Subject: steering servo for our hire cars

We run outdoor tracks where families hire small off-road model cars. The steering servos fail first. They go through puddles and grit, and beginners hold the wheels hard against kerbs. Please design us a waterproof, digital, metal-gear mini servo. We need 1,500 a year.

At 8.4 V it should give 0.73 N m at stall, for short spells, and 750 degrees a second unloaded. It should hold 1.1 kg on a 20 mm horn, about 0.22 N m, for as long as asked. Travel is 180 degrees. Our receivers supply 6.0 to 8.4 V, and no servo may draw more than 15 W. A spring in the steering link keeps crash loads down to the stall torque. Free play at the horn should be under 2 degrees when new. Sealing is to IP67.

The servo slides in sideways between two brackets 31 mm apart and rests on top of them, on four tapped M2 holes at 36.4 by 7 mm. The brackets are 5 mm plates, with open space beneath. There is 28 mm below their top face and 14 mm above it. Overall it may be 45 mm long and 16 mm wide, and weigh 40 g. Our horns have the standard 25-tooth, 5.9 mm spline and an M3 screw. The receiver takes a three-way JR plug at 2.54 mm pitch.

Our mechanics must be able to reach the gears and the electronics with a small screwdriver.

We can pay 95 euros each, and no more than 6,000 euros for tooling at the start. We understand that you are a small precision firm with printing, sheet metal, turning, milling and gear cutting down to module 0.3, and that you buy in castings, mouldings, heat treatment, coatings, circuit boards and catalogue parts.

**Design reasoning**

## What the kerb and the puddle ask for

Wheels held against a kerb mean stall: 0.73 N m, or 0.73 / 0.020 = 36 N at a 20 mm horn. The sustained load is 1.1 × 9.81 × 0.020 = 0.22 N m. Water can enter at the turning shaft, the case joints, the screws and the lead, so each needs a seal.

Heights below run from the base of the case.

## Motor and ratio

I take a brushed coreless motor, 12 mm across and 15 long: 27,000 rpm at 8.4 V, 3.9 ohm, 2.93 mN m per ampere. A brushless motor would spare the brushes but needs six power transistors instead of four, on a small board and against the price.

At 8.4 V a stalled motor would take 8.4² / 3.9 = 18 W, which breaks the 15 W limit. The controller therefore pulses it down to 1.9 A: 1.9² × 3.9 = 14.1 W if the current runs smoothly and the winding is cold.

That leaves 1.9 × 2.93 = 5.57 mN m. At 65 % gear efficiency, stall torque needs a ratio of at least 202. Speed allows at most 27,000 / 125 = 216. I choose 203.5.

## Fitting the train into 16 mm

| Question | Chosen | Alternative | Why it loses |
|---|---|---|---|
| Motor | upright beside the output | lying along the case | needs a right-angle gear stage, a separate cutting job |
| Stages | four | three, of 5.9 each | even an 8-tooth pinion needs a 47-tooth wheel, 14.4 over its tips; a 16 mm case with 0.95 walls has 14.1 inside |
| Gear axes | two pins, used in turn | a pin for each compound gear, in a line | wheels and walls take 33.8 mm; the brackets are 31 apart |
| Angle sensor | magnet and Hall chip | potentiometer | its wiper rubs one spot while the car runs straight |
| Case | milled aluminium | die-cast or moulded | three case tools don't fit in 6,000 euros |

The stages are 8:33, 9:36, 9:36 and 12:37, all module 0.3, so one cutter size serves them all. Pinions are shifted outward to keep their roots thick.

The first and third gears share the centre pin, 7.49 from the output. The second runs on the far pin, 6.75 further on. That pin stands only 0.6 from the motor's axis, so it can't pass the motor pinion. A post bridges the pinion and carries the pin, and the second wheel is a hat that covers the post.

The third wheel overlaps the output wheel in plan. It reaches into a 3.58 neck in the output shaft, with 0.15 to spare.

## What stall does to the gears

At the last mesh the driving force is 0.73 / 0.00566 = 129 N, friction left out. Over 3.1 mm of width, with a form factor of about 3, tooth bending is 3 × 129 / (3.1 × 0.3) = 420 MPa. That calls for hardened steel. The motor pinion carries only 5.57 / 1.2 = 4.6 N, so it and the first wheel can be brass.

The neck sees 16 × 730 / (π × 3.58³) = 81 MPa in torsion.

With the tooth's parting force included, the last mesh pushes with 140 N. A centre pin held only in the deck would bend at 1,630 MPa from this mesh alone (140 × 3.85 N mm on 1.5 diameter). A second seat in the top cover halves that to about 800 MPa. The far pin's seat is a short slot along the line of centres, so scatter of up to ±0.05 in the pins' distance can't jam the cover.

## Output bearings

Ball bearings of 6 × 10 × 2.5 and 4 × 8 × 2 stand 10.25 apart at their middles. Mesh and horn forces together load them with up to 123 N and 92 N. In the neck they add up to 85 MPa of bending (92 × 6.5 - 140 × 1.55 = 381 N mm). The upper one is tight on the shaft, the lower one tight in the deck. The shaft's foot slips through the lower one, so the shaft lifts out with the third gear.

## Keeping water out

- **Shaft:** an O-ring of 0.8 cord in a closed groove, squeezed about 15 % on a ground track of 5.95.
- **Two case joints:** 0.5 cord in glands 0.4 high, inside a thin skirt. A 0.7 pilot locates each joint.
- **Four screws:** a small O-ring under each head.
- **Lead:** a rubber grommet in a closed window, above the unbroken lower gland.

## Pieces and processes

| Piece | Material | Process |
|---|---|---|
| Top cover, middle case, bottom cover | aluminium 6061-T6 | milled, clear anodised |
| Output shaft with its wheel | stainless 420 | turned, spline milled, hobbed, hardened, ground |
| Three compound pinions | 16MnCr5 | turned, reamed, hobbed, case-hardened, stub ground |
| Second and third wheels | 16MnCr5 | turned, broached, hobbed, case-hardened |
| First wheel, motor pinion | brass C360 | turned, hobbed; the wheel also broached |
| Magnet carrier | brass C360 | turned, broached |
| Sensor holder | ABS | injection moulded |
| Grommet | nitrile | compression moulded |
| Sensor and control boards | FR4 | bought etched, reflowed |
| Insulating sheet | PET film | die cut |

A hob needs room to run out. Each compound gear's wheel is therefore cut alone and pressed on a stub of shortened pinion teeth, which key it. Milling asks for two open sides: the middle case is hollowed from below, and its deck and post are cut from above.

Motor, bearings, shims, O-rings, screws and plugged lead are bought. So are the gear pins, which are needle rollers.

## Electronics and wires

The control board lies at the base beside the motor, with a microcontroller, a 3.3 V regulator and an H-bridge. The sensor board hangs under the output shaft, its face 1.7 below the magnet; a 0.8 high chip leaves a gap of 0.9.

Three thin wires join the boards, with a spare turn so that the control board lifts clear. Two wires feed the motor. The lead is a three-core ribbon, bonded in the grommet to keep a pull off its pads.

## Assembly and service

1. Bond the motor, with its pinion, into the middle case from below. Fit the grommet, lower bearing and pins.
2. From above, add shims, first gear and second gear. Lower the output shaft and third gear together.
3. Grease the train, and fit seal and top cover.
4. From below, fit the sensor, control board and bottom cover.
5. Drive four M1.6 × 22 screws up into the top cover, with 3.3 mm of thread engaged.

The same four screws open both ends. Boards are held by silicone, which peels.

## Check against the brief

| Target | Verdict |
|---|---|
| 0.73 N m at stall | to be tested; 0.74 calculated, resting on 65 % efficiency. The controller cuts the drive back when the shaft stays blocked; how soon has to be worked out from the winding's heat |
| 750 degrees/s | to be tested; 27,000 × 6 / 203.5 = 796 before the drag of gears and seal |
| 0.22 N m sustained | to be tested for heat; 0.57 A, 1.3 W in the winding |
| 180 degrees | met, ±90, set in the controller |
| 6.0 to 8.4 V | met: motor for 8.4 V, bridge for 30 V; at 6 V stall torque is 0.60 N m |
| 15 W | missed; 14.1 W in the motor with smooth current, but up to 1.9 × 8.4 = 16 W if it comes in full pulses. Before release the control board must be made to smooth the current, both in the motor and from the supply, which takes room on the board. Pulse rate, choke and capacitors have to be worked out: ripple, choke, bridge, controller and lead may together take only the 0.9 W that is left. Copper 17 °C warmer uses that up by itself, so the motor must also give way to one that makes 5.57 mN m on fewer watts |
| Crash loads at stall torque | to be tested, with the bearings' static ratings |
| Free play under 2 degrees | to be tested; estimate 1.0, up to 1.4 with wide bores |
| IP67 | to be tested, also after the shaft seal has run in grit |
| Brackets and holes | met: body 29.5 long in a gap of 31, grommet below the plates, four 2.5 holes on 36.4 × 7 |
| 28 below, 14 above | met by the servo alone: 24.7 and 12.6. The 1.4 left on top is less than an M3 pan head, 2.4 high; the buyer must say whether horn and screw have to fit in the 14 |
| 45 × 16 overall | met: 40.4 × 14 |
| 40 g | met: 30 g; a sum of all pieces with plug and tie comes nearer 34 |
| Horn, screw, plug | met: 25 teeth on 5.9, M3 thread 4.5 deep, three-way JR at 2.54 |
| Access by screwdriver | met for gears and control board, missed for the sensor board: lifting the control board to reach it also takes a soldering iron. Before release the motor wires and the lead must get spare length inside the case, so that the board lifts with them on. Its lengths and folds have to be worked out: there is 4.2 between board and insulating sheet, which the smoothing parts may have to share |
| 1,500 a year | not shown; machine hours have to be worked out |
| 95 euros, 6,000 tooling | not costed; pieces, moulds, hobs and broaches must be priced before release. Served by the milled case, single gear module, brushed motor and catalogue pins |

The model doesn't yet have the three changes due before release: it still lacks the current smoothing on the control board, the thriftier motor and the spare length in the motor wires and the lead.

Some weak spots stay open. Flank pressure in the last mesh at stall is high, an estimated 1,700 to 1,950 MPa, so stall is for short spells only. How many the stainless output wheel bears has to be worked out; if too few, the mesh must be widened. The motor is bonded, so a worn one is hard to get out of the middle case; I have to ask whether the two may be one spare part. Nothing holds the shaft without power, and there is no hard stop: the buyer must confirm that the steering itself limits the travel.

design.py (build123d, millimetres) builds the pieces and their assembly, and ends with product, the parts list, where each made piece names the folder of its shop programs. Its other words: bodies: what moves as one, the first standing still; joins: how the copies of a body hold; joints: a tree, each at 0 in the pose drawn; flexible: thin and springy; couples: gears, screws, belts and cables; cables: drawn only; order: each copy with the way it comes from, and how far; show: about six seconds of the product at work; in_place: wound, tied or threaded where it sits; yearly: how many are made in a year; spec: the ratings, loads, sizes and flows of such a product; drives: what moves each axis; tools: tool points with their payload. Part 1 of 2:

FILE: design.py
"""Waterproof digital mini servo: coreless motor, four spur stages, magnetic angle sensor, billet case."""
import math
from collections import namedtuple

from build123d import *


# Case. All heights are measured from its base; the three case pieces and the output shaft keep them.
LENGTH, WIDTH, HEIGHT = 29.5, 14, 29
CORNER_R = 1.3
BASE_SEAM, TOP_SEAM = 2.8, 20
SEAM_CHAMFER = 0.1
OUTPUT_X = -6.6

# Stepped case joints: a skirt hides the seal, and a pilot inside the seal locates the next piece
SKIRT, SKIRT_R = 0.35, 1
GLAND_W, GLAND_H, SEAL_CORD = 0.6, 0.4, 0.5
CASE_SEAL_BORE = 24  # stretched 3 % round the pilot, so that it stays there while the joint is closed
PILOT_H, PILOT_R, PILOT_PLAY = 0.7, 0.8, 0.02
WALL = SKIRT + GLAND_W
INSIDE_W = WIDTH - 2 * WALL
LIP_TOP, DECK_TOP = BASE_SEAM + PILOT_H, TOP_SEAM + PILOT_H

# Case screws: M1.6 pan heads at 0.1 N m, with thread locker; under each head an O-ring seals between plain shank and gland wall
SCREW_INSET = 2.2
SCREW_PITCH = (LENGTH - 2 * SCREW_INSET, WIDTH - 2 * SCREW_INSET)
SCREW_D, SCREW_LEAD, SCREW_L, SCREW_HOLE = 1.6, 0.35, 22, 1.7
HEAD_D, HEAD_H, HEAD_R = 3.2, 1.3, 0.6
SCREW_GLAND_D, SCREW_GLAND_H, SCREW_GLAND_CONE = 2.4, 0.55, 118  # its floor is the drill's point, which leaves metal under the case seal
SCREW_TAP_TOP, SCREW_DRILL_TOP = 25.5, 26.6  # the tap's lead lies beyond the longest screw's tip

# Top cover
SHOULDER_CHAMFER = 0.4
TAB_SPAN, TAB_Z, TAB_T, TAB_CHAMFER = 40.4, 24.7, 1.9, 0.15
MOUNT_PITCH, MOUNT_HOLE = (36.4, 7), 2.5
SLOT_W, SLOT_X = 2.2, 16.9
PAD_W, PAD_END, PAD_R, PAD_TOP, PAD_CHAMFER = 10, 13.2, 4, 30, 0.3
PAD_RING_D, PAD_BLEND = 12.8, 1.1
BOSS_STEPS = ((11.8, 31.9, 0.4), (10, 33.2, 0.5))  # diameter, top, chamfer
BOSS_TOP = BOSS_STEPS[-1][1]
SHAFT_HOLE = 6.4
SHAFT_HOLE_L = 0.3
GEAR_CEILING = 28.3
LEAD_IN = 0.2

# Middle case
GROOVES, GROOVE_Z, GROOVE_PITCH, GROOVE_DEPTH = 5, 6.3, 2.85, 0.65  # 90 degree vees
GROOVE_END = 11.6  # each groove ends square on the sides, in a slope like its flanks
BAY_D, BAY_NECK, BAY_CEILING = 12, 10.8, 18
BOARD_LEDGE, BOARD_BAY, BOARD_BAY_R = 6, (-10.9, 1.8), 1.1
CABLE_BAY_W = 6.8
WINDOW = (4.6, 2)  # for the grommet; it lies above the case seal's gland, which runs on unbroken
POST_D, POST_TOP = 5.4, 23.9  # bridges the motor pinion and carries the far pin
CHAMBER_D, CHAMBER_TOP = 3.6, 21.9
GEAR_ROOM, TIP_ROOM = 0.2, 0.15  # round the wheels, and where their tips pass a shaft or a screw

# Bottom cover
RELIEF_X, RELIEF_Y, RELIEF_H, RELIEF_R, RELIEF_BLEND = 10, 2.6, 2, 1.6, 0.8
BASE_CHAMFER = 0.3
LIP_ROOT_R = 0.2  # where the lip stands over the screws' glands
TRAY, TRAY_ARM, TRAY_R, TRAY_FLOOR = (18.4, 10.4), (24.6, 3.6), 1.6, 0.8
SHEET, SHEET_T = (17.8, 9.8), 0.2

# Gear train, 203.5 : 1, greased; pinions are shifted out and topped, and all wheels but the output's are shifted in
MODULE = 0.3  # the finest hob, in the fast stages too
PRESSURE_ANGLE, SHIFT, TOPPING, BACKLASH = 20, 0.5, 0.1, 0.01  # the backlash is each gear's share
Gear = namedtuple("Gear", "teeth shift")
MOTOR_PINION, FIRST_WHEEL = Gear(8, SHIFT), Gear(33, -SHIFT)
FIRST_PINION, SECOND_WHEEL = Gear(9, SHIFT), Gear(36, -SHIFT)
SECOND_PINION, THIRD_WHEEL = Gear(9, SHIFT), Gear(36, -SHIFT)
THIRD_PINION, OUTPUT_WHEEL = Gear(12, SHIFT), Gear(37, 0)


def involute(angle):
    return math.tan(angle) - angle


def centre_distance(pinion, wheel):
    """Shifts that don't cancel raise the working pressure angle, and set the axes further apart."""
    alpha = working = math.radians(PRESSURE_ANGLE)
    teeth = pinion.teeth + wheel.teeth
    goal = involute(alpha) + 2 * math.tan(alpha) * (pinion.shift + wheel.shift) / teeth
    for _ in range(5):
        working -= (involute(working) - goal) / math.tan(working) ** 2
    return round(MODULE * teeth / 2 * math.cos(alpha) / math.cos(working), 2)


def tip_d(gear):
    return MODULE * (gear.teeth + 2 + 2 * gear.shift) - (TOPPING if gear.shift > 0 else 0)


def root_d(gear):
    return MODULE * (gear.teeth - 2.5 + 2 * gear.shift)


CENTRE_X = OUTPUT_X + centre_distance(THIRD_PINION, OUTPUT_WHEEL)
FAR_X = CENTRE_X + centre_distance(FIRST_PINION, SECOND_WHEEL)
MOTOR_X = CENTRE_X + centre_distance(MOTOR_PINION, FIRST_WHEEL)
# The pins are needle rollers, which are never over their length
CENTRE_PIN_D, CENTRE_PIN_L, CENTRE_PIN_Z = 1.5, 9.8, 19.5
FAR_PIN_D, FAR_PIN_L, FAR_PIN_Z = 1.2, 6.8, 22.5
PIN_SEAT_TOP = 29.5
PRESS, MOTOR_PRESS = 0.01, 0.015  # on the diameter; the stubs are ground to suit each lot of wheels
RUNNING_PLAY = 0.03  # the bores are too small to hone here, so they are reamed with room for the quench and the wheel's press
PIN_PRESS, PIN_PLAY = 0.01, 0.01  # the pins are tight in the middle case, and the top cover slips over them
# The far pin's seat in the cover is a slot along the line of centres: its flanks take the teeth's driving force,
# and its length takes up the scatter of the pins' distance
FAR_SLOT_TRAVEL = 0.1
SHIM_D, FAR_SHIM_D, SHIM_T, SHIM_PLAY = 3, 2.2, 0.1, 0.05  # a shim lies at each end of each compound gear

# Each compound pinion has a stub of shortened teeth, which keys the wheel that is pressed on it
Pinion = namedtuple("Pinion", "gear pin length stub_d stub_l")
FIRST = Pinion(FIRST_PINION, CENTRE_PIN_D, 2, 2.8, 0.8)
SECOND = Pinion(SECOND_PINION, FAR_PIN_D, 4.1, 2.8, 1.4)
THIRD = Pinion(THIRD_PINION, CENTRE_PIN_D, 5.2, 3.8, 1.8)
STUB_CHAMFER, STUB_ROOT_PLAY = 0.1, 0.08
FIRST_Z, SECOND_Z = DECK_TOP + SHIM_T, POST_TOP + SHIM_T
THIRD_Z = FIRST_Z + FIRST.length + SHIM_T
THIRD_TOP = THIRD_Z + THIRD.length
HAT_Z, HAT_RIM, HAT_D, HAT_BORE, HAT_WEB = 21.8, 0.8, 7.6, 6, 1.2  # the second wheel
HAT_H = SECOND_Z + SECOND.stub_l - HAT_Z
BRIM_ROOM_D, BRIM_ROOM_TOP = tip_d(SECOND_WHEEL) + 2 * TIP_ROOM, HAT_Z + HAT_RIM + 2 * TIP_ROOM
MOTOR_PINION_Z, MOTOR_PINION_L = 20.3, 1.4
MOTOR_BACKLASH = 0.04  # room for the play of the motor in its bore

# Output shaft; its end takes a standard 25-tooth, 5.9 mm servo horn and an M3 horn screw
SPLINE_TEETH, SPLINE_ROOT_D = 25, 5.3  # 90 degree vees
SPLINE_D, SPLINE_TOP, SPLINE_NOSE_D, SPLINE_NOSE_L = 5.9, 37.3, 4.9, 0.8
HORN_SCREW, HORN_LEAD, HORN_SINK_D = 3, 0.5, 3.4
HORN_THREAD_L, HORN_DRILL_L = 4.5, 6
SPLINE_FOOT = 32.95  # the vees run out here, above the seal's track
COLLAR_D, COLLAR_Z = 6.8, 28.3
NECK_D = 2 * (CENTRE_X - OUTPUT_X - TIP_ROOM) - tip_d(THIRD_WHEEL)
OUTPUT_WHEEL_Z = (23, 26.1)
SHOULDER_D, FOOT_Z, FOOT_CHAMFER = 4.5, 18.3, 0.1
TIP_D, TIP_FLAT, TIP_Z = 2.5, 0.9, 16.5  # the flat clocks the magnet's carrier to the spline
Bearing = namedtuple("Bearing", "bore outside width inner_land outer_land")
UPPER_BEARING, UPPER_BEARING_Z = Bearing(6, 10, 2.5, 7, 8.8), 28.6  # MR106
LOWER_BEARING, LOWER_BEARING_Z = Bearing(4, 8, 2, 5.2, 6.9), 18.6  # MR84, open
RACE_SHOULDER, RACE_DEPTH, RACE_PLAY = 0.5, 0.2, 0.02
LOWER_BEARING_TOP = LOWER_BEARING_Z + LOWER_BEARING.width
# The upper bearing is tight on the shaft, and the lower one in the deck. Foot and magnet carrier slip through the lower one,
# so the shaft lifts out and goes back with the third gear alone.
JOURNAL_D, FOOT_D = UPPER_BEARING.bore + 0.005, LOWER_BEARING.bore - 0.005  # k5 and g5
LOWER_SEAT_D = LOWER_BEARING.outside - 0.005  # M6
END_PLAY, RING_RELIEF = 0.1, 0.15
UPPER_SEAT_TOP = UPPER_BEARING_Z + UPPER_BEARING.width + END_PLAY

# Shaft seal: a greased O-ring stands in a closed groove of the top cover, squeezed 15 % on a ground track that the bearing passes freely
SHAFT_SEAL_BORE, SHAFT_SEAL_CORD = 5.8, 0.8
SEAL_TRACK_D, SEAL_TRACK_TOP = 5.95, 32.7
SEAL_GROOVE_D, SEAL_GROOVE = 7.3, (31.65, 32.6)
SEAL_LAND_D, SEAL_LEAD_IN = 6.15, 0.1

# Motor
MOTOR_D, MOTOR_L, MOTOR_FACE = 12, 15, 18.9  # its rear rim stands 0.4 clear of the bottom cover's lip
MOTOR_SHAFT_D, MOTOR_NOSE_D, MOTOR_NOSE_L = 1, 4, 0.5
TAG, TAG_AT = (1.2, 0.3, 1.5), (-1.5, 2.5)  # solder tags
GLUE_PLAY = 0.05

# Angle sensor and boards
# The magnet is bonded in a jig whose field turns its pole to the carrier's flat. The controller takes the sensor's mid-scale
# as centre, so the jump in its signal lies 90 degrees beyond each end of the travel.
MAGNET_D, MAGNET_H, MAGNET_Z = 3, 2, 14.4
CARRIER_D = 3.8
BOARD_T = 0.8
SENSOR_BOARD_D, SENSOR_FLAT, SENSOR_BOARD_Z = 9.6, 4.5, 11.9
HOLDER_Z, HOLDER_BORE, HOLDER_NOSE, DRAFT = 11.6, 8.6, 4, 0.5
HOLDER_PLAY, SEAT_PLAY = 0.2, 0.3  # of the holder in the case, and of the board in the holder
SEAT_DEPTH, SEAT_R, HOLDER_BLEND = SENSOR_BOARD_Z + BOARD_T - HOLDER_Z, 0.25, 0.5
BOARD_X, BOARD_W, BOARD_R = (-10.8, 0.6), 11.8, 1.1
TONGUE_X, TONGUE_W, TONGUE_R = -12.3, 6, 0.6
LEAD_PAD_X, LEAD_PAD_PITCH = -10.85, 1.6
MOTOR_PAD_X, MOTOR_PAD_Y = -0.6, 1.9
SENSOR_WIRE_PITCH, SENSOR_PADS_Y = 1.27, (-3.3, 4.5)  # on the sensor board and on the control board
LOOP_R, LOOP_PITCH, LOOP_BEND = 3, 0.7, 1.9  # the spare turn of the sensor wires

# Lead, grommet, plug and tie; the ribbon is bonded in the grommet, which seals it and takes a pull off the pads
CORE_D, LEAD_Z = 1.3, 4.6
GROMMET_COLLAR, GROMMET_COLLAR_L, GROMMET_R = (6.6, 3.2), 1.1, 0.4  # the collar's lower edge lies on the seam
GROMMET_ROOT, GROMMET_NOSE, GROMMET_L = (5.9, 2.7), (5, 2.3), 2.9
GROMMET_SQUEEZE = 0.2  # the neck is wider and higher than its window by this
GROMMET_BARB, GROMMET_BARB_L = (5.8, 2.8), 0.9  # pushed through the window, it springs out behind the wall
CORE_GRIP, RIBBON_WEB = 0.05, 0.7
PLUG_L, PLUG_W, PLUG_T, PLUG_COLLAR_L, PLUG_STEP = 10, 7.7, 2.7, 3.6, 0.15
PLUG_PITCH, PLUG_PIN = 2.54, 0.64  # JR servo socket, for square pins
SOCKET, SOCKET_L = 1.7, 7
PLUG_AT, PLUG_TURN = (-36.4, -13.9, 4), (11.5, -10.5, 133)
TIE_AT, TIE_HEADING = (-26.5, -27, 2.9), 136
TIE_LOOP, TIE_STRIP, TIE_PITCH, TIE_TURNS = (3.5, 2.5), (1.8, 0.8), 1.85, 2.05
HANK = [  # the middle core: x, y, z, and the ribbon's lean from upright
    (-26.1, -1.7, 2.3, 0), (-29.9, -3.8, 2, 0), (-33, -6.9, 2, 0), (-33.5, -10.8, 2, -5), (-31.7, -16, 2.1, -15),
    (-28.8, -20.7, 2.5, -20), (-24.9, -25.7, 2.7, -20), (-21.3, -29.8, 2.5, -20), (-17.6, -34.2, 2.1, -20),
    (-15.2, -37.6, 2, -20), (-14.4, -39.7, 2, -15), (-15.1, -41.3, 2, 0), (-17.5, -41.5, 2, 15), (-20.5, -39.7, 2, 20),
    (-23.3, -35.8, 2.1, 25), (-26.1, -31.1, 2.5, 25), (-29.1, -27.2, 2.7, 25), (-33.6, -22.3, 2.5, 30),
    (-39.1, -17.1, 2.2, 25), (-44.3, -13.3, 2, 20), (-48.6, -10.8, 2, 15), (-50.9, -9, 2, 10), (-51, -7.1, 2, 0),
    (-49.2, -7.3, 2, -15), (-44.9, -10, 2, -15), (-39.1, -14.6, 2.3, -20), (-32.9, -20.6, 2.6, -25),
    (-28, -26.2, 2.8, -25), (-24.3, -30.8, 2.7, -25), (-21.8, -34.8, 2.2, -20), (-19.7, -37.8, 2.1, -20),
    (-17.7, -39.3, 2.1, -15), (-16.1, -38.9, 2, 5), (-16.8, -37.2, 2.1, 20), (-19.7, -33.8, 2.3, 20),
    (-23.7, -29, 2.7, 20), (-27.9, -23.9, 2.9, 20), (-32, -18.9, 3.1, 15)]

UP = (Align.CENTER, Align.CENTER, Align.MIN)
DOWN = (Align.CENTER, Align.CENTER, Align.MAX)


def level(z):
    return Plane.XY.offset(z)


def top_edges(builder):
    return builder.edges().group_by(Axis.Z)[-1]


def outline(inset=0, radius=CORNER_R):
    """The case in plan, drawn in by inset."""
    with BuildSketch() as plan:
        RectangleRounded(LENGTH - 2 * inset, WIDTH - 2 * inset, radius)
    return plan.sketch


def pilot_plan():
    return outline(WALL + PILOT_PLAY, PILOT_R)


def tab_plan():
    with BuildSketch() as plan:
        RectangleRounded(TAB_SPAN, WIDTH, CORNER_R)
        with PolarLocations(SLOT_X + TAB_SPAN / 2, 2):
            SlotCenterToCenter(TAB_SPAN, SLOT_W, mode=Mode.SUBTRACT)
        with GridLocations(*MOUNT_PITCH, 2, 2):
            Circle(MOUNT_HOLE / 2, mode=Mode.SUBTRACT)
    return plan.sketch


def pad_plan():
    with BuildSketch() as plan:
        with Locations((OUTPUT_X, 0)):
            Circle(PAD_RING_D / 2)
            Rectangle(PAD_END - OUTPUT_X, PAD_W, align=(Align.MIN, Align.CENTER))
        fillet(plan.vertices().group_by(Axis.X)[-1], PAD_R)
        fillet(plan.vertices().filter_by_position(Axis.X, OUTPUT_X, 0), PAD_BLEND)
    return plan.sketch


def gear_room_plan():
    with BuildSketch() as plan:
        SlotCenterToCenter(-2 * OUTPUT_X, INSIDE_W)
    return plan.sketch


def bay_plan():
    """The room for sensor and wiring, open toward the motor; its narrow part leaves ledges for the board."""
    with BuildSketch() as plan:
        with Locations((OUTPUT_X, 0)):
            Circle(BAY_D / 2)
            Rectangle(MOTOR_X - OUTPUT_X, BAY_NECK, align=(Align.MIN, Align.CENTER))
        with Locations((MOTOR_X, 0)):
            Circle((MOTOR_D + GLUE_PLAY) / 2)
    return plan.sketch


def board_bay_plan():
    with BuildSketch() as plan:
        with Locations((BOARD_BAY[0], 0)):
            RectangleRounded(BOARD_BAY[1] - BOARD_BAY[0], INSIDE_W, BOARD_BAY_R, align=(Align.MIN, Align.CENTER))
        with Locations((WALL - LENGTH / 2, 0)):
            RectangleRounded(LENGTH / 2, CABLE_BAY_W, PILOT_R, align=(Align.MIN, Align.CENTER))
    return plan.sketch


def post_plan():
    with BuildSketch() as plan:
        with Locations((FAR_X, 0)):
            Circle(POST_D / 2)
        with Locations((CENTRE_X, 0)):
            Circle(tip_d(FIRST_WHEEL) / 2 + GEAR_ROOM, mode=Mode.SUBTRACT)
    return plan.sketch


def foot_plan():
    """What the four corner reliefs leave of the base."""
    with BuildSketch() as plan:
        Rectangle(2 * RELIEF_X, WIDTH)
        Rectangle(LENGTH, 2 * RELIEF_Y)
        fillet(plan.vertices().sort_by_distance((0, 0, 0))[4:], RELIEF_BLEND)
        fillet(plan.vertices().filter_by(lambda v: abs(v.X) < RELIEF_X + 0.1 and abs(v.Y) < RELIEF_Y + 0.1), RELIEF_R)
    return plan.sketch


def tray_plan():
    with BuildSketch() as plan:
        RectangleRounded(*TRAY, TRAY_R)
        RectangleRounded(*TRAY_ARM, TRAY_R)
    return plan.sketch


def gear_plan(gear, outside=None, backlash=BACKLASH, root_play=0):
    """An involute gear with round roots and a tooth on +X; its teeth are cut short at outside, if that is given."""
    alpha = math.radians(PRESSURE_ANGLE)
    base, root, tip = MODULE * gear.teeth / 2 * math.cos(alpha), root_d(gear) / 2, (outside or tip_d(gear)) / 2
    thickness = math.pi / 2 + 2 * gear.shift * math.tan(alpha) - backlash / MODULE
    start = max(base, root + 0.45 * MODULE)
    radii = [start + (tip - start) * (k / 4) ** 1.5 for k in range(5)]

    def at(r, tooth, side=0):
        roll = math.acos(min(base / r, 1))
        half = thickness / gear.teeth + involute(alpha) - involute(roll)
        angle = math.tau * tooth / gear.teeth + side * half
        return r * math.cos(angle), r * math.sin(angle)

    edges = []
    for k in range(gear.teeth):
        for side in (-1, 1):
            edges.append(Edge.make_spline([Vector(at(r, k, side)) for r in radii]))
        edges.append(Edge.make_three_point_arc(at(tip, k, -1), at(tip, k), at(tip, k, 1)))
        edges.append(Edge.make_three_point_arc(at(start, k, 1), at(root + root_play, k + 0.5), at(start, k + 1, -1)))
    plan = Face(Wire(edges))
    return plan if plan.normal_at().Z > 0 else -plan


def stub_socket(pinion):
    """The toothed hole for a pinion's stub: tight on the ground tips, keyed by the flanks, and clear of the roots."""
    return gear_plan(pinion.gear, pinion.stub_d - PRESS, root_play=STUB_ROOT_PLAY)


def groove_cut():
    """One vee groove round the +X end, about z = 0."""
    x, y = LENGTH / 2 - CORNER_R, WIDTH / 2 - CORNER_R
    root_r, flank = CORNER_R - GROOVE_DEPTH, GROOVE_DEPTH + 0.1
    side, root_end = y + root_r, GROOVE_END + GROOVE_DEPTH
    with BuildPart() as groove:
        with BuildLine():
            FilletPolyline((0, side), (x + root_r, side), (x + root_r, -side), (0, -side), radius=root_r)
        with BuildSketch(Plane.YZ):
            Polygon((side, 0), (side + flank, -flank), (side + flank, flank), align=None)
        sweep()
        with BuildSketch():
            Polygon((root_end + 0.1, side - 0.1), (root_end - 1, side + 1), (-1, side + 1),
                    (-1, -side - 1), (root_end - 1, -side - 1), (root_end + 0.1, 0.1 - side), align=None)
        extrude(amount=2 * flank, both=True, mode=Mode.SUBTRACT)
    return groove.part


def make_top_cover():
    body, tabs, pad, room = outline(), tab_plan(), pad_plan(), gear_room_plan()
    gland, recess = outline(SKIRT, SKIRT_R), outline(WALL, PILOT_R)
    with BuildPart() as cover:
        extrude(level(TOP_SEAM) * body, HEIGHT - TOP_SEAM)
        chamfer(top_edges(cover), SHOULDER_CHAMFER)
        with BuildPart() as tab:
            extrude(level(TAB_Z) * tabs, TAB_T)
            chamfer(top_edges(tab), TAB_CHAMFER)
        extrude(level(HEIGHT) * pad, PAD_TOP - HEIGHT)
        chamfer(top_edges(cover), PAD_CHAMFER)
        for d, top, edge in BOSS_STEPS:
            with Locations((OUTPUT_X, 0, PAD_TOP)):
                Cylinder(d / 2, top - PAD_TOP, align=UP)
            chamfer(top_edges(cover), edge)
        extrude(level(TOP_SEAM) * gland, GLAND_H, mode=Mode.SUBTRACT)
        extrude(level(TOP_SEAM) * recess, PILOT_H, mode=Mode.SUBTRACT)
        extrude(level(TOP_SEAM) * room, GEAR_CEILING - TOP_SEAM, mode=Mode.SUBTRACT)
        with Locations((FAR_X, 0, TOP_SEAM)):
            Cylinder(BRIM_ROOM_D / 2, BRIM_ROOM_TOP - TOP_SEAM, align=UP, mode=Mode.SUBTRACT)
        seat, land, bore = UPPER_BEARING.outside / 2, UPPER_BEARING.outer_land / 2, SEAL_LAND_D / 2
        relief = UPPER_SEAT_TOP + RING_RELIEF
        with BuildSketch(Plane.XZ):  # bearing seat and seal bore, each with its lead-in
            with Locations((OUTPUT_X, 0)):
                Polygon((0, GEAR_CEILING), (seat + LEAD_IN, GEAR_CEILING), (seat, GEAR_CEILING + LEAD_IN),
                        (seat, UPPER_SEAT_TOP), (land, UPPER_SEAT_TOP), (land, relief), (bore + SEAL_LEAD_IN, relief),
                        (bore, relief + SEAL_LEAD_IN), (bore, BOSS_TOP), (0, BOSS_TOP), align=None)
        revolve(axis=Axis((OUTPUT_X, 0, 0), (0, 0, 1)), mode=Mode.SUBTRACT)
        for d, low, high in ((SEAL_GROOVE_D, *SEAL_GROOVE), (SHAFT_HOLE, BOSS_TOP - SHAFT_HOLE_L, BOSS_TOP)):
            with Locations((OUTPUT_X, 0, low)):
                Cylinder(d / 2, high - low, align=UP, mode=Mode.SUBTRACT)
        with BuildSketch(level(GEAR_CEILING)):  # pin seats
            with Locations((CENTRE_X, 0)):
                Circle((CENTRE_PIN_D + PIN_PLAY) / 2)
            with Locations((FAR_X, 0)):
                SlotCenterToCenter(FAR_SLOT_TRAVEL, FAR_PIN_D + PIN_PLAY)
        extrude(amount=PIN_SEAT_TOP - GEAR_CEILING, mode=Mode.SUBTRACT)
        with Locations((0, 0, DECK_TOP)):
            with GridLocations(*SCREW_PITCH, 2, 2):
                Cylinder(SCREW_D / 2, SCREW_TAP_TOP - DECK_TOP, align=UP, mode=Mode.SUBTRACT)
                Cylinder((SCREW_D - SCREW_LEAD) / 2, SCREW_DRILL_TOP - DECK_TOP, align=UP, mode=Mode.SUBTRACT)
    return cover.part


def make_middle_case():
    body, pilot, post, bay, board_bay = outline(), pilot_plan(), post_plan(), bay_plan(), board_bay_plan()
    gland, recess, groove = outline(SKIRT, SKIRT_R), outline(WALL, PILOT_R), groove_cut()
    with BuildPart() as case:
        extrude(level(BASE_SEAM) * body, TOP_SEAM - BASE_SEAM)
        chamfer(top_edges(case), SEAM_CHAMFER)
        with Locations([(0, 0, GROOVE_Z + k * GROOVE_PITCH) for k in range(GROOVES)]):
            with PolarLocations(0, 2):
                add(groove, mode=Mode.SUBTRACT)
        extrude(level(TOP_SEAM) * pilot, PILOT_H)
        chamfer(top_edges(case), SEAM_CHAMFER)
        extrude(level(DECK_TOP) * post, POST_TOP - DECK_TOP)
        extrude(level(BASE_SEAM) * gland, GLAND_H, mode=Mode.SUBTRACT)
        extrude(level(BASE_SEAM) * recess, PILOT_H, mode=Mode.SUBTRACT)
        extrude(level(BASE_SEAM) * board_bay, BOARD_LEDGE - BASE_SEAM, mode=Mode.SUBTRACT)
        extrude(level(BASE_SEAM) * bay, BAY_CEILING - BASE_SEAM, mode=Mode.SUBTRACT)
        for d, top in ((MOTOR_D + GLUE_PLAY, MOTOR_FACE), (MOTOR_NOSE_D + GLUE_PLAY, MOTOR_FACE + MOTOR_NOSE_L + RING_RELIEF),
                       (CHAMBER_D, CHAMBER_TOP)):
            with Locations((MOTOR_X, 0, BAY_CEILING)):
                Cylinder(d / 2, top - BAY_CEILING, align=UP, mode=Mode.SUBTRACT)
        with BuildSketch(Plane.YZ.offset(-LENGTH / 2)):
            with Locations((0, LEAD_Z)):
                SlotOverall(*WINDOW)
        extrude(amount=WALL, mode=Mode.SUBTRACT)
        with Locations((OUTPUT_X, 0, DECK_TOP)):
            CounterSinkHole(LOWER_SEAT_D / 2, LOWER_SEAT_D / 2 + LEAD_IN, DECK_TOP - LOWER_BEARING_Z, 90)
            Hole(LOWER_BEARING.outer_land / 2, DECK_TOP - BAY_CEILING)
        for x, d, z in ((CENTRE_X, CENTRE_PIN_D, CENTRE_PIN_Z), (FAR_X, FAR_PIN_D, FAR_PIN_Z)):
            with Locations((x, 0, z)):
                Cylinder((d - PIN_PRESS) / 2, POST_TOP - z, align=UP, mode=Mode.SUBTRACT)
        with GridLocations(*SCREW_PITCH, 2, 2):
            Cylinder(SCREW_HOLE / 2, DECK_TOP, align=UP, mode=Mode.SUBTRACT)
    return case.part


def make_bottom_cover():
    foot, body, lip, tray = foot_plan(), outline(), pilot_plan(), tray_plan()
    with BuildPart() as cover:
        extrude(foot, RELIEF_H)
        chamfer(cover.edges().group_by(Axis.Z)[0], BASE_CHAMFER)
        extrude(level(RELIEF_H) * body, BASE_SEAM - RELIEF_H)
        chamfer(top_edges(cover), SEAM_CHAMFER)
        extrude(level(BASE_SEAM) * lip, PILOT_H)
        chamfer(top_edges(cover), SEAM_CHAMFER)
        seam = cover.faces().filter_by(Plane.XY).sort_by(Axis.Z)[-2]
        fillet(seam.inner_wires()[0].edges(), LIP_ROOT_R)
        extrude(level(TRAY_FLOOR) * tray, LIP_TOP, mode=Mode.SUBTRACT)
        with Locations((-LENGTH / 2, 0, LEAD_Z - GROMMET_BARB[1] / 2)):  # room for the grommet's barb
            Box(LENGTH / 2, CABLE_BAY_W, PILOT_H, align=(Align.MIN, Align.CENTER, Align.MIN), mode=Mode.SUBTRACT)
        with Locations(Plane((0, 0, RELIEF_H), z_dir=(0, 0, -1), x_dir=(1, 0, 0))):
            with GridLocations(*SCREW_PITCH, 2, 2):
                Hole(SCREW_GLAND_D / 2, SCREW_GLAND_H)
                with Locations((0, 0, -SCREW_GLAND_H)):
                    CounterSinkHole(SCREW_HOLE / 2, SCREW_GLAND_D / 2, LIP_TOP, SCREW_GLAND_CONE)
    return cover.part


def shaft_profile():
    """Radius and height of the output shaft's corners, from its tip up."""
    tip, foot, shoulder, neck, collar = TIP_D / 2, FOOT_D / 2, SHOULDER_D / 2, NECK_D / 2, COLLAR_D / 2
    journal, track, spline, wheel_top = JOURNAL_D / 2, SEAL_TRACK_D / 2, SPLINE_D / 2, OUTPUT_WHEEL_Z[1]
    return [(tip - LEAD_IN, TIP_Z), (tip, TIP_Z + LEAD_IN), (tip, FOOT_Z), (foot - FOOT_CHAMFER, FOOT_Z), (foot, FOOT_Z + FOOT_CHAMFER),
            (foot, LOWER_BEARING_TOP), (shoulder, LOWER_BEARING_TOP), (shoulder, wheel_top), (neck, wheel_top), (neck, COLLAR_Z),
            (collar, COLLAR_Z), (collar, UPPER_BEARING_Z), (journal, UPPER_BEARING_Z), (journal, UPPER_SEAT_TOP),
            (track, UPPER_SEAT_TOP + SEAL_LEAD_IN), (track, SEAL_TRACK_TOP), (spline, SEAL_TRACK_TOP + SEAL_LEAD_IN),
            (spline, SPLINE_TOP - SPLINE_NOSE_L), (SPLINE_NOSE_D / 2, SPLINE_TOP)]


def make_output_shaft():
    teeth, (low, high) = gear_plan(OUTPUT_WHEEL), OUTPUT_WHEEL_Z
    with BuildPart() as shaft:
        with BuildSketch(Plane.XZ):
            Polygon((0, TIP_Z), *shaft_profile(), (0, SPLINE_TOP), align=None)
        revolve(axis=Axis.Z)
        with Locations((TIP_FLAT, 0, TIP_Z)):
            Box(TIP_D, TIP_D, FOOT_Z - TIP_Z, align=(Align.MIN, Align.CENTER, Align.MIN), mode=Mode.SUBTRACT)
        with BuildSketch(level(SPLINE_FOOT)):
            with PolarLocations(SPLINE_ROOT_D / 2, SPLINE_TEETH):
                Polygon((0, 0), (0.35, -0.35), (0.35, 0.35), align=None)
        extrude(amount=SPLINE_TOP - SPLINE_FOOT, mode=Mode.SUBTRACT)
        with Locations((0, 0, SPLINE_TOP)):
            CounterSinkHole(HORN_SCREW / 2, HORN_SINK_D / 2, HORN_THREAD_L, 90)
            Hole((HORN_SCREW - HORN_LEAD) / 2, HORN_DRILL_L)
        extrude(level(low) * teeth, high - low)
    return shaft.part


def compound_pinion(size):
    """Stands on its stub."""
    teeth, stub = gear_plan(size.gear), size.stub_d / 2
    with BuildPart() as pinion:
        extrude(teeth, size.length)
        with BuildSketch(Plane.XZ):
            Polygon((stub - STUB_CHAMFER, 0), (stub, STUB_CHAMFER), (stub, size.stub_l), (2 * stub, size.stub_l), (2 * stub, 0), align=None)
        revolve(axis=Axis.Z, mode=Mode.SUBTRACT)
        Hole((size.pin + RUNNING_PLAY) / 2)
    return pinion.part


def flat_wheel(gear, pinion):
    teeth, socket = gear_plan(gear), stub_socket(pinion)
    with BuildPart() as wheel:
        extrude(teeth, pinion.stub_l)
        extrude(socket, pinion.stub_l, mode=Mode.SUBTRACT)
    return wheel.part


def make_first_pinion():
    return compound_pinion(FIRST)


def make_second_pinion():
    return compound_pinion(SECOND)


def make_third_pinion():
    return compound_pinion(THIRD)


def make_first_wheel():
    return flat_wheel(FIRST_WHEEL, FIRST)


def make_third_wheel():
    return flat_wheel(THIRD_WHEEL, THIRD)


def make_second_wheel():
    """A hat that covers the far pin's post, with its teeth on the brim."""
    teeth, socket = gear_plan(SECOND_WHEEL), stub_socket(SECOND)
    with BuildPart() as wheel:
        extrude(teeth, HAT_RIM)
        Cylinder(HAT_D / 2, HAT_H, align=UP)
        Cylinder(HAT_BORE / 2, HAT_H - HAT_WEB, align=UP, mode=Mode.SUBTRACT)
        extrude(socket, HAT_H, mode=Mode.SUBTRACT)
    return wheel.part


def make_motor_pinion():
    teeth = gear_plan(MOTOR_PINION, backlash=MOTOR_BACKLASH)
    with BuildPart() as pinion:
        extrude(teeth, MOTOR_PINION_L)
        Hole((MOTOR_SHAFT_D - MOTOR_PRESS) / 2)
    return pinion.part


def flatted_disc(d, flat):
    with BuildSketch() as disc:
        Circle(d / 2)
        with Locations((flat, 0)):
            Rectangle(d, d, align=(Align.MIN, Align.CENTER), mode=Mode.SUBTRACT)
    return disc.sketch


def carrier_socket():
    return flatted_disc(TIP_D + GLUE_PLAY, TIP_FLAT + GLUE_PLAY / 2)


def make_magnet_carrier():
    """Its end leads the shaft into the lower bearing."""
    length, socket = FOOT_Z - MAGNET_Z, carrier_socket()
    with BuildPart() as carrier:
        Cylinder(CARRIER_D / 2, length, align=UP)
        chamfer(carrier.edges().group_by(Axis.Z)[0], FOOT_CHAMFER)
        Cylinder((MAGNET_D + GLUE_PLAY) / 2, MAGNET_H, align=UP, mode=Mode.SUBTRACT)
        extrude(socket, length, mode=Mode.SUBTRACT)
    return carrier.part


def holder_seat():
    """The rebate that takes the sensor board."""
    plan = flatted_disc(SENSOR_BOARD_D + SEAT_PLAY, SENSOR_FLAT + SEAT_PLAY / 2)
    with BuildPart() as seat:
        extrude(plan, SEAT_DEPTH)
        fillet(seat.edges().filter_by(Axis.Z).group_by(Axis.X)[-1], HOLDER_BLEND)
        fillet(top_edges(seat), SEAT_R)
    return seat.part


def make_sensor_holder():
    """A sleeve that hangs the sensor board under the deck; its square nose clocks it between the case's ribs."""
    height, seat = BAY_CEILING - HOLDER_Z, holder_seat()
    with BuildPart() as holder:
        with BuildSketch() as plan:
            Circle((BAY_D - HOLDER_PLAY) / 2)
            Rectangle(HOLDER_NOSE, BAY_NECK - HOLDER_PLAY, align=(Align.MIN, Align.CENTER))
            fillet(plan.vertices().filter_by_position(Axis.X, 0, HOLDER_NOSE + 0.1), HOLDER_BLEND)
        extrude(amount=height)
        draft(holder.faces().filter_by_position(Axis.Z, 1, height - 1), Plane.XY, DRAFT)
        with BuildSketch(level(SEAT_DEPTH)):
            Circle(HOLDER_BORE / 2)
        extrude(amount=height - SEAT_DEPTH, taper=-DRAFT, mode=Mode.SUBTRACT)
        add(seat, mode=Mode.SUBTRACT)
    return holder.part


def sensor_board_plan():
    return flatted_disc(SENSOR_BOARD_D, SENSOR_FLAT)


def make_sensor_board():
    plan = sensor_board_plan()
    with BuildPart() as board:
        extrude(plan, BOARD_T)
    return board.part


def control_board_plan():
    with BuildSketch() as plan:
        with Locations((BOARD_X[0], 0)):
            RectangleRounded(BOARD_X[1] - BOARD_X[0], BOARD_W, BOARD_R, align=(Align.MIN, Align.CENTER))
        with Locations((TONGUE_X, 0)):
            Rectangle(-TONGUE_X, TONGUE_W, align=(Align.MIN, Align.CENTER))
        fillet(plan.vertices().filter_by_position(Axis.Y, -TONGUE_W / 2 - 0.1, TONGUE_W / 2 + 0.1), TONGUE_R)
    return plan.sketch


def make_control_board():
    plan = control_board_plan()
    with BuildPart() as board:
        extrude(plan, BOARD_T)
    return board.part


def make_insulating_sheet():
    with BuildPart() as sheet:
        with BuildSketch():
            RectangleRounded(*SHEET, TRAY_R)
        extrude(amount=SHEET_T)
    return sheet.part


def ribbon_way():
    """The grommet's opening, a little tighter than the three cores."""
    with BuildSketch() as way:
        with GridLocations(CORE_D, 1, 3, 1):
            Circle((CORE_D - CORE_GRIP) / 2)
        Rectangle(2 * CORE_D, RIBBON_WEB)
    return way.sketch


def make_grommet():
    """Along z, from the outer face of the end wall outward; +y points to the base."""
    way, inner, (wide, high) = ribbon_way(), WALL + GROMMET_BARB_L, (size + GROMMET_SQUEEZE for size in WINDOW)
    with BuildPart() as grommet:
        with BuildSketch():
            with Locations((0, LEAD_Z - BASE_SEAM - GROMMET_COLLAR[1] / 2)):
                RectangleRounded(*GROMMET_COLLAR, GROMMET_R)
        extrude(amount=GROMMET_COLLAR_L)
        for size, z in ((GROMMET_ROOT, GROMMET_COLLAR_L), (GROMMET_NOSE, GROMMET_L)):
            with BuildSketch(level(z)):
                RectangleRounded(*size, GROMMET_R)
        loft()
        with BuildSketch():
            SlotOverall(wide, high)
        extrude(amount=-WALL)
        with BuildSketch(level(-WALL)):
            RectangleRounded(*GROMMET_BARB, 2 * GROMMET_R)
        extrude(amount=-GROMMET_BARB_L)
        chamfer(grommet.faces().sort_by(Axis.Z)[0].edges(), GROMMET_R)
        extrude(level(-inner) * way, inner + GROMMET_L, mode=Mode.SUBTRACT)
    return grommet.part


# Bought parts


def ring(bore, outside, width):
    with BuildPart() as part:
        Cylinder(outside / 2, width, align=UP)
        Hole(bore / 2)
    return part.part


def bearing_ring(size, inner):
    band, raceway = size.width - 2 * RACE_SHOULDER, size.inner_land / 2 - RACE_DEPTH
    with BuildPart() as part:
        Cylinder((size.inner_land if inner else size.outside) / 2, size.width, align=UP)
        Hole((size.bore if inner else size.outer_land) / 2)
        with BuildSketch(level(size.width / 2)):
            Circle(size.outer_land / 2)
            Circle(raceway if inner else raceway + RACE_PLAY, mode=Mode.SUBTRACT)
        extrude(amount=band / 2 + (RACE_PLAY if inner else 0), both=True, mode=Mode.SUBTRACT if inner else Mode.ADD)
    return part.part


def pin(d, length):
    with BuildPart() as part:
        Cylinder(d / 2, length, align=UP)
        chamfer(part.edges().filter_by(GeomType.CIRCLE), d / 10)
    return part.part


def o_ring(bore, cord):
    with BuildPart() as part:
        Torus((bore + cord) / 2, cord / 2)
    return part.part


def make_case_seal():
    """An O-ring of full cord, as it lies stretched round the pilot."""
    path = outline(WALL + PILOT_PLAY - SEAL_CORD / 2, PILOT_R + SEAL_CORD / 2).wire()
    with BuildPart() as seal:
        with BuildSketch(Plane(path @ 0, z_dir=path % 0)):
            Circle(SEAL_CORD / 2)
        sweep(path=path)
    return seal.part


def make_case_screw():
    with BuildPart() as screw:
        Cylinder(HEAD_D / 2, HEAD_H, align=UP)
        fillet(top_edges(screw), HEAD_R)
        Cylinder(SCREW_D / 2, SCREW_L, align=DOWN)
        chamfer(screw.edges().group_by(Axis.Z)[0], SCREW_LEAD / 2)
        with BuildSketch(level(HEAD_H)):  # cross recess
            Rectangle(1.7, 0.4)
            Rectangle(0.4, 1.7)
        extrude(amount=-0.8, mode=Mode.SUBTRACT)
    return screw.part


def make_motor_can():
    with BuildPart() as can:
        Cylinder(MOTOR_D / 2, MOTOR_L, align=DOWN)
        fillet(top_edges(can), 0.4)
        Cylinder(MOTOR_NOSE_D / 2, MOTOR_NOSE_L, align=UP)
        with Locations((0, 0, -MOTOR_L)):  # the brush cap lies inside the rim
            Cylinder(MOTOR_D / 2 - 0.5, 0.3, align=UP, mode=Mode.SUBTRACT)
        with Locations([(TAG_AT[0], side * TAG_AT[1], 0.3 - MOTOR_L) for side in (1, -1)]):
            Box(*TAG, align=DOWN)
        with Locations((0, 0, MOTOR_NOSE_L)):
            Hole(MOTOR_SHAFT_D / 2 + 0.03, MOTOR_L - 1)
    return can.part


def make_motor_shaft():
    with BuildPart() as shaft:
        with Locations((0, 0, MOTOR_PINION_Z + MOTOR_PINION_L - MOTOR_FACE)):
            Cylinder(MOTOR_SHAFT_D / 2, MOTOR_L + 1, align=DOWN)
        chamfer(top_edges(shaft), 0.1)
    return shaft.part


def make_plug_housing():
    """Along x from the face where the cores enter."""
    with BuildPart() as plug:
        with BuildSketch(Plane.YZ) as nose:
            Rectangle(PLUG_T - 2 * PLUG_STEP, PLUG_W)
            chamfer(nose.vertices().group_by(Axis.X)[-1], 0.3)  # the keying bevels
        extrude(amount=PLUG_L)
        Box(PLUG_COLLAR_L, PLUG_T, PLUG_W, align=(Align.MIN, Align.CENTER, Align.CENTER))
        with Locations((PLUG_COLLAR_L + 0.8, PLUG_STEP - PLUG_T / 2, 0)):  # the groove that the latches open into
            Box(1.2, 0.7, PLUG_W, mode=Mode.SUBTRACT)
        for side, depth in ((SOCKET, PLUG_L - 1), (PLUG_PIN + 0.3, PLUG_L)):
            with BuildSketch(Plane.YZ):
                with GridLocations(1, PLUG_PITCH, 1, 3):
                    Rectangle(side, side)
            extrude(amount=depth, mode=Mode.SUBTRACT)
    return plug.part


def make_plug_contact():
    with BuildPart() as contact:
        with BuildSketch(Plane.YZ.offset(PLUG_L - 1)):
            Rectangle(SOCKET, SOCKET)
        extrude(amount=-SOCKET_L)
        with BuildSketch(Plane.YZ.offset(PLUG_L - 1)):
            Rectangle(PLUG_PIN, PLUG_PIN + 0.3)
        extrude(amount=2 - SOCKET_L, mode=Mode.SUBTRACT)
    return contact.part


def make_twist_tie():
    """Wound round x."""
    steps, (wide, high) = round(TIE_TURNS * 12), TIE_LOOP
    with BuildPart() as tie:
        for k in range(steps + 1):
            t = math.tau * TIE_TURNS * (k / steps - 0.5)
            at = Vector(TIE_PITCH * t / math.tau, wide * math.sin(t), high * math.cos(t))
            with BuildSketch(Plane(at, x_dir=(1, 0, 0), z_dir=(0, wide * math.cos(t), -high * math.sin(t)))):
                Ellipse(TIE_STRIP[0] / 2, TIE_STRIP[1] / 2)
        loft()
    return tie.part


def meshed(driver, angle, follower, toward):
    """The angle at which follower's teeth fit driver's, when it lies in the direction toward from it."""
    phase = (toward - angle) * driver.teeth / 360
    return (toward + 180 - (0.5 - phase) * 360 / follower.teeth) % (360 / follower.teeth)

THIRD_ANGLE = meshed(OUTPUT_WHEEL, 0, THIRD_PINION, 0)
SECOND_ANGLE = meshed(THIRD_WHEEL, THIRD_ANGLE, SECOND_PINION, 0)
FIRST_ANGLE = meshed(SECOND_WHEEL, SECOND_ANGLE, FIRST_PINION, 180)
MOTOR_ANGLE = meshed(FIRST_WHEEL, FIRST_ANGLE, MOTOR_PINION, 0)
SCREWS = [(sx * SCREW_PITCH[0] / 2, sy * SCREW_PITCH[1] / 2) for sx in (-1, 1) for sy in (-1, 1)]
PLUG_PLACE = Pos(PLUG_AT) * Rot(Z=PLUG_TURN[2]) * Rot(Y=PLUG_TURN[1]) * Rot(X=PLUG_TURN[0])
SHIM_LEVELS, FAR_SHIM_LEVELS = (DECK_TOP, THIRD_Z - SHIM_T, GEAR_CEILING - SHIM_T), (POST_TOP, GEAR_CEILING - SHIM_T)

if __name__ == "__main__":
    screw, screw_seal = make_case_screw(), o_ring(SCREW_D, SEAL_CORD)
    case_seal, contact = make_case_seal(), make_plug_contact()
    shim, far_shim = ring(CENTRE_PIN_D + SHIM_PLAY, SHIM_D, SHIM_T), ring(FAR_PIN_D + SHIM_PLAY, FAR_SHIM_D, SHIM_T)
    assembly = Compound(children=[
        Location() * make_middle_case(),  # Middle case-1
        Location() * make_top_cover(),  # Top cover-1
        Location() * make_bottom_cover(),  # Bottom cover-1
        *[Location((x, y, RELIEF_H), (180, 0, 0)) * screw for x, y in SCREWS],  # Case screw
        *[Location((x, y, RELIEF_H + SCREW_GLAND_H / 2)) * screw_seal for x, y in SCREWS],  # Screw seal
        *[Location((0, 0, z + GLAND_H / 2)) * case_seal for z in (BASE_SEAM, TOP_SEAM)],  # Case seal
        Location((OUTPUT_X, 0, 0)) * make_output_shaft(),  # Output shaft-1
        Location((OUTPUT_X, 0, sum(SEAL_GROOVE) / 2)) * o_ring(SHAFT_SEAL_BORE, SHAFT_SEAL_CORD),  # Shaft seal-1
        Location((OUTPUT_X, 0, UPPER_BEARING_Z)) * bearing_ring(UPPER_BEARING, True),  # Upper bearing inner ring-1
        Location((OUTPUT_X, 0, UPPER_BEARING_Z)) * bearing_ring(UPPER_BEARING, False),  # Upper bearing outer ring-1
        Location((OUTPUT_X, 0, LOWER_BEARING_Z)) * bearing_ring(LOWER_BEARING, True),  # Lower bearing inner ring-1
        Location((OUTPUT_X, 0, LOWER_BEARING_Z)) * bearing_ring(LOWER_BEARING, False),  # Lower bearing outer ring-1
        Location((CENTRE_X, 0, CENTRE_PIN_Z)) * pin(CENTRE_PIN_D, CENTRE_PIN_L),  # Centre pin-1
        Location((FAR_X, 0, FAR_PIN_Z)) * pin(FAR_PIN_D, FAR_PIN_L),  # Far pin-1
        *[Location((CENTRE_X, 0, z)) * shim for z in SHIM_LEVELS],  # Thrust shim
        *[Location((FAR_X, 0, z)) * far_shim for z in FAR_SHIM_LEVELS],  # Far shim
        Location((CENTRE_X, 0, THIRD_TOP), (180, 0, -THIRD_ANGLE)) * make_third_pinion(),  # Third pinion-1
        Location((CENTRE_X, 0, THIRD_TOP), (180, 0, -THIRD_ANGLE)) * make_third_wheel(),  # Third wheel-1
        Location((FAR_X, 0, SECOND_Z), (0, 0, SECOND_ANGLE)) * make_second_pinion(),  # Second pinion-1
        Location((FAR_X, 0, HAT_Z), (0, 0, SECOND_ANGLE)) * make_second_wheel(),  # Second wheel-1
        Location((CENTRE_X, 0, FIRST_Z), (0, 0, FIRST_ANGLE)) * make_first_pinion(),  # First pinion-1
        Location((CENTRE_X, 0, FIRST_Z), (0, 0, FIRST_ANGLE)) * make_first_wheel(),  # First wheel-1
        Location((MOTOR_X, 0, MOTOR_PINION_Z), (0, 0, MOTOR_ANGLE)) * make_motor_pinion(),  # Motor pinion-1
        Location((MOTOR_X, 0, MOTOR_FACE)) * make_motor_can(),  # Motor can-1
        Location((MOTOR_X, 0, MOTOR_FACE)) * make_motor_shaft(),  # Motor shaft-1
        Location((OUTPUT_X, 0, MAGNET_Z)) * make_magnet_carrier(),  # Magnet carrier-1
        Location((OUTPUT_X, 0, MAGNET_Z)) * pin(MAGNET_D, MAGNET_H),  # Sensor magnet-1
        Location((OUTPUT_X, 0, HOLDER_Z)) * make_sensor_holder(),  # Sensor holder-1
        Location((OUTPUT_X, 0, SENSOR_BOARD_Z)) * make_sensor_board(),  # Sensor board-1
        Location((0, 0, BOARD_LEDGE), (180, 0, 0)) * make_control_board(),  # Control board-1
        Location((0, 0, TRAY_FLOOR)) * make_insulating_sheet(),  # Insulating sheet-1
        Location((-LENGTH / 2, 0, LEAD_Z), (0, -90, 90)) * make_grommet(),  # Grommet-1
        PLUG_PLACE * make_plug_housing(),  # Plug housing-1
        *[PLUG_PLACE * Pos(0, 0, k * PLUG_PITCH) * contact for k in (-1, 0, 1)],  # Plug contact
        Location(TIE_AT, (0, 0, TIE_HEADING)) * make_twist_tie(),  # Twist tie-1
    ])


def lead_core(k):
    """The way of one core, from its pad to its contact: k is -1 for black, 0 for red and 1 for white."""
    wall, out = -LENGTH / 2, [-1, 0, 0]
    way = [["case", [LEAD_PAD_X + 0.5, k * LEAD_PAD_PITCH, BOARD_LEDGE - BOARD_T - CORE_D / 2], out],
           *(["case", [x, k * CORE_D, LEAD_Z], out] for x in (wall + WALL + GROMMET_BARB_L, wall - GROMMET_L))]
    rows = [(wall - GROMMET_L, 0, LEAD_Z, 90), (-21.6, -0.2, 3.5, 50), *HANK, (*PLUG_AT, 0)]
    for before, (*at, lean), after in zip(rows, rows[1:], rows[2:]):
        at = Vector(*at)
        heading = ((at - Vector(*before[:3])).normalized() + (Vector(*after[:3]) - at).normalized()).normalized()
        side = heading.cross(Vector(0, 0, 1)).normalized()
        across = side.cross(heading) * math.cos(math.radians(lean)) + side * math.sin(math.radians(lean))
        way.append(["case", list(at + across * k * CORE_D), list(heading)])
    for x in (0, PLUG_L - 1 - SOCKET_L):
        way.append(["case", list((PLUG_PLACE * Pos(x, 0, k * PLUG_PITCH)).position), list(Plane(PLUG_PLACE).x_dir)])
    return way


def motor_wire(side):
    pad, end = (MOTOR_PAD_X, side * MOTOR_PAD_Y), [MOTOR_X + TAG_AT[0], side * TAG_AT[1], MOTOR_FACE - MOTOR_L - 1]
    return [["case", [*pad, BOARD_LEDGE - BOARD_T], [0, 0, -1]], ["case", [2.4, (pad[1] + end[1]) / 2, 2.3], [1, (end[1] - pad[1]) / 5, 0]],
            ["case", end, [1, 0, 0]]]


def sensor_wire(k):
    """About 30 long, with a spare turn between the boards: both are wired on the bench, and the control board lifts clear of the case."""
    x, r, high, low = OUTPUT_X + k * SENSOR_WIRE_PITCH, LOOP_R - k * LOOP_PITCH, SENSOR_BOARD_Z - LOOP_BEND, BOARD_LEDGE + LOOP_BEND
    turn = [["case", [OUTPUT_X + LOOP_R - r * math.cos(t), r * math.sin(t), high + (low - high) * t / math.tau], [math.sin(t), math.cos(t), 0]]
            for t in (quarter * math.pi / 2 for quarter in range(5))]
    return [["case", [x, SENSOR_PADS_Y[0], SENSOR_BOARD_Z], [0, 0, -1]], *turn, ["case", [x, SENSOR_PADS_Y[1], BOARD_LEDGE], [0, 0, -1]]]


def hinge(name, x, z, **more):
    return {"name": name, "type": "hinge", "on": "case", "moves": name, "at": [x, 0, z], "axis": [0, 0, 1], **more}


def stage(follows, pinion, pinion_copy, drive, wheel, wheel_copy):
    return {"follows": follows, "drive": drive, "ratio": -wheel.teeth / pinion.teeth, "between": [pinion_copy, wheel_copy]}


def put(copies, way, travel):
    return {"put": copies if isinstance(copies, list) else [copies], "from": way, "travel": travel}


ABOVE, BELOW = [0, 0, 1], [0, 0, -1]
CASE_METAL = {"material": "aluminium 6061-T6", "finish": "silver anodised aluminium"}
HARD_STEEL = {"material": "stainless steel 420", "finish": "stainless steel"}
GEAR_STEEL = {"material": "case-hardening steel 16MnCr5", "finish": "blackened steel"}
BRASS = {"material": "brass C360", "finish": "brass"}
NITRILE = {"material": "rubber NBR", "finish": "black rubber"}
MOTOR = "coreless DC motor 12 x 15, shaft 1, 8.4 V, 27000 rpm, 3.9 ohm, stall 6.3 mNm 2.15 A"
PLUG = "JR servo plug for supply and signal, 3 crimped sockets at 2.54, 8.4 V DC 3 A"

product = {
    "name": "Waterproof digital mini servo",
    "yearly": 1500,
    "pieces": {
        "Top cover": {"folder": "top_cover", **CASE_METAL},
        "Middle case": {"folder": "middle_case", **CASE_METAL},
        "Bottom cover": {"folder": "bottom_cover", **CASE_METAL},
        "Output shaft": {"folder": "output_shaft", **HARD_STEEL},
        "Third pinion": {"folder": "third_pinion", **GEAR_STEEL},
        "Third wheel": {"folder": "third_wheel", **GEAR_STEEL},
        "Second pinion": {"folder": "second_pinion", **GEAR_STEEL},
        "Second wheel": {"folder": "second_wheel", **GEAR_STEEL},
        "First pinion": {"folder": "first_pinion", **GEAR_STEEL},
        "First wheel": {"folder": "first_wheel", **BRASS},
        "Motor pinion": {"folder": "motor_pinion", **BRASS},
        "Magnet carrier": {"folder": "magnet_carrier", **BRASS},
        "Sensor holder": {"folder": "sensor_holder", "material": "ABS", "finish": "black plastic"},
        "Sensor board": {"folder": "sensor_board", "material": "FR4", "finish": "green"},
        "Control board": {"folder": "control_board", "material": "FR4", "finish": "green"},
        "Insulating sheet": {"folder": "insulating_sheet", "material": "PET", "finish": "white plastic"},
        "Grommet": {"folder": "grommet", **NITRILE},
        "Motor can": {"bought": MOTOR, "material": "steel, nickel plated", "finish": "nickel", "grams": 7.6},
        "Motor shaft": {"bought": MOTOR, "material": "stainless steel", "finish": "steel", "grams": 0.1},
        "Upper bearing inner ring": {"bought": "ball bearing MR106, 6 x 10 x 2.5", "material": "bearing steel", "finish": "steel", "grams": 0.2},
        "Upper bearing outer ring": {"bought": "ball bearing MR106, 6 x 10 x 2.5", "material": "bearing steel", "finish": "steel", "grams": 0.35},
        "Lower bearing inner ring": {"bought": "ball bearing MR84 open, 4 x 8 x 2", "material": "bearing steel", "finish": "steel", "grams": 0.13},
        "Lower bearing outer ring": {"bought": "ball bearing MR84 open, 4 x 8 x 2", "material": "bearing steel", "finish": "steel", "grams": 0.26},
        "Centre pin": {"bought": "needle roller 1.5 x 9.8, G2, length h13", "material": "hardened steel", "finish": "steel", "grams": 0.14},
        "Far pin": {"bought": "needle roller 1.2 x 6.8, G2, length h13", "material": "hardened steel", "finish": "steel", "grams": 0.06},
        "Thrust shim": {"bought": "hardened shim ring 1.5 x 3 x 0.1", "material": "spring steel", "finish": "steel", "grams": 0.004},
        "Far shim": {"bought": "hardened shim ring 1.2 x 2.2 x 0.1", "material": "spring steel", "finish": "steel", "grams": 0.002},
        "Sensor magnet": {"bought": "neodymium magnet 3 x 2, diametric", "material": "neodymium", "finish": "nickel", "grams": 0.11},
        "Case screw": {"bought": "long pan head screw M1.6x22, cross recess, full shank", "material": "stainless steel", "finish": "stainless steel",
                       "grams": 0.4, "threads": [{"male": True, "d": SCREW_D, "pitch": SCREW_LEAD, "from": [0, 0, 5 - SCREW_L], "to": [0, 0, -SCREW_L]}]},
        "Screw seal": {"bought": "ORING 1.6x0.5", **NITRILE},
        "Shaft seal": {"bought": f"ORING {SHAFT_SEAL_BORE}x{SHAFT_SEAL_CORD}", **NITRILE},
        "Case seal": {"bought": f"O-ring {CASE_SEAL_BORE} x {SEAL_CORD}, NBR", **NITRILE, "grams": 0.02},
        "Plug housing": {"bought": PLUG, "material": "PA6", "finish": "#2e2e2e plastic", "grams": 0.15},
        "Plug contact": {"bought": PLUG, "material": "phosphor bronze", "finish": "gold", "grams": 0.06},
        "Twist tie": {"bought": "twist tie, PVC on steel wire, 42 long", "material": "PVC", "finish": "#2e2e2e plastic", "grams": 0.1, "flexible": True},
    },
    "bodies": {
        "case": ["Middle case-1"],
        "output": ["Output shaft-1", "Upper bearing inner ring-1", "Lower bearing inner ring-1", "Magnet carrier-1", "Sensor magnet-1"],
        "third gear": ["Third pinion-1", "Third wheel-1"],
        "second gear": ["Second pinion-1", "Second wheel-1"],
        "first gear": ["First pinion-1", "First wheel-1"],
        "rotor": ["Motor shaft-1", "Motor pinion-1"],
    },
    "joins": [
        # The three wheels are pressed on with retaining compound, which is kept out of the bores
        ["Third wheel-1", "Third pinion-1", "press"], ["Second wheel-1", "Second pinion-1", "press"],
        ["First wheel-1", "First pinion-1", "press"], ["Motor pinion-1", "Motor shaft-1", "press"],
        ["Centre pin-1", "Middle case-1", "press"], ["Far pin-1", "Middle case-1", "press"],
        ["Upper bearing inner ring-1", "Output shaft-1", "press"], ["Lower bearing outer ring-1", "Middle case-1", "press"],
        # Retaining compound; carrier and magnet cure on the bench, away from the bearings
        ["Motor can-1", "Middle case-1", "glue"], ["Magnet carrier-1", "Output shaft-1", "glue"], ["Sensor magnet-1", "Magnet carrier-1", "glue"],
        # Silicone, which peels off for a repair
        ["Sensor holder-1", "Middle case-1", "glue"], ["Sensor board-1", "Sensor holder-1", "glue"],
        ["Control board-1", "Middle case-1", "glue"], ["Grommet-1", "Middle case-1", "glue"],
        # Self-adhesive film
        ["Insulating sheet-1", "Bottom cover-1", "glue"],
    ],
    "joints": [
        hinge("output", OUTPUT_X, UPPER_BEARING_Z, range=[-90, 90]),  # set in the controller; there is no stop
        hinge("third gear", CENTRE_X, THIRD_Z), hinge("second gear", FAR_X, SECOND_Z),
        hinge("first gear", CENTRE_X, FIRST_Z), hinge("rotor", MOTOR_X, MOTOR_FACE),
    ],
    # The rotor drives the output; the stages are listed from the output back
    "couples": [
        stage("third gear", THIRD_PINION, "Third pinion-1", "output", OUTPUT_WHEEL, "Output shaft-1"),
        stage("second gear", SECOND_PINION, "Second pinion-1", "third gear", THIRD_WHEEL, "Third wheel-1"),
        stage("first gear", FIRST_PINION, "First pinion-1", "second gear", SECOND_WHEEL, "Second wheel-1"),
        stage("rotor", MOTOR_PINION, "Motor pinion-1", "first gear", FIRST_WHEEL, "First wheel-1"),
    ],
    # 2.93 mN m an ampere x 203.5 x 65 % gives 0.60 N m at 6 V. Above that the controller pulses the motor down,
    # to 0.67 N m at 7.4 V and 0.73 N m (1.9 A) at 8.4 V. 27000 rpm gives 60 degrees in under 0.08 s.
    "drives": [{"joint": "output", "by": ["Motor can-1", "Motor shaft-1"], "rated": 0.22, "peak": 0.73, "speed": 750, "brake": False}],
    # The payload hangs on a 20 mm horn, with the shaft level; the horn is the user's, so the point lies on the spline
    "tools": [{"on": "Output shaft-1", "at": [OUTPUT_X, 0, SPLINE_TOP], "payload_kg": 1.1}],
    # Rails: VBAT, 6.0 to 8.4 V, 2.1 A in pulses at stall, from the receiver by the red and black cores (26 AWG, plug 3 A);
    #   U1 reads it through R6 and R7. +3V3, 20 mA, from the regulator U2 on the control board.
    # Command: the white core, through R1 to the controller U1; it also carries the settings.
    # Motor: the H-bridge Q1 to Q4 (30 V, 5 A), by two 28 AWG wires; U1 cuts the drive back when the shaft stays blocked.
    # Angle sensor: +3V3, ground and its analogue output to the 12-bit converter of U1, by three 32 AWG wires.
    # There is no brake or stop button: taking the supply away stops the drive.
    # Both boards are soldered to their wires outside the case, and the motor's tags last, from the open base.
    "cables": [
        *[{"d": CORE_D, "finish": colour, "through": lead_core(k)} for k, colour in ((-1, "#202020 plastic"), (0, "#d8231c plastic"), (1, "#e4e4e8 plastic"))],
        *[{"d": 0.7, "finish": colour, "through": motor_wire(side)} for side, colour in ((-1, "red plastic"), (1, "black plastic"))],
        *[{"d": 0.5, "finish": colour, "through": sensor_wire(k)} for k, colour in ((-1, "red plastic"), (0, "yellow plastic"), (1, "black plastic"))],
    ],
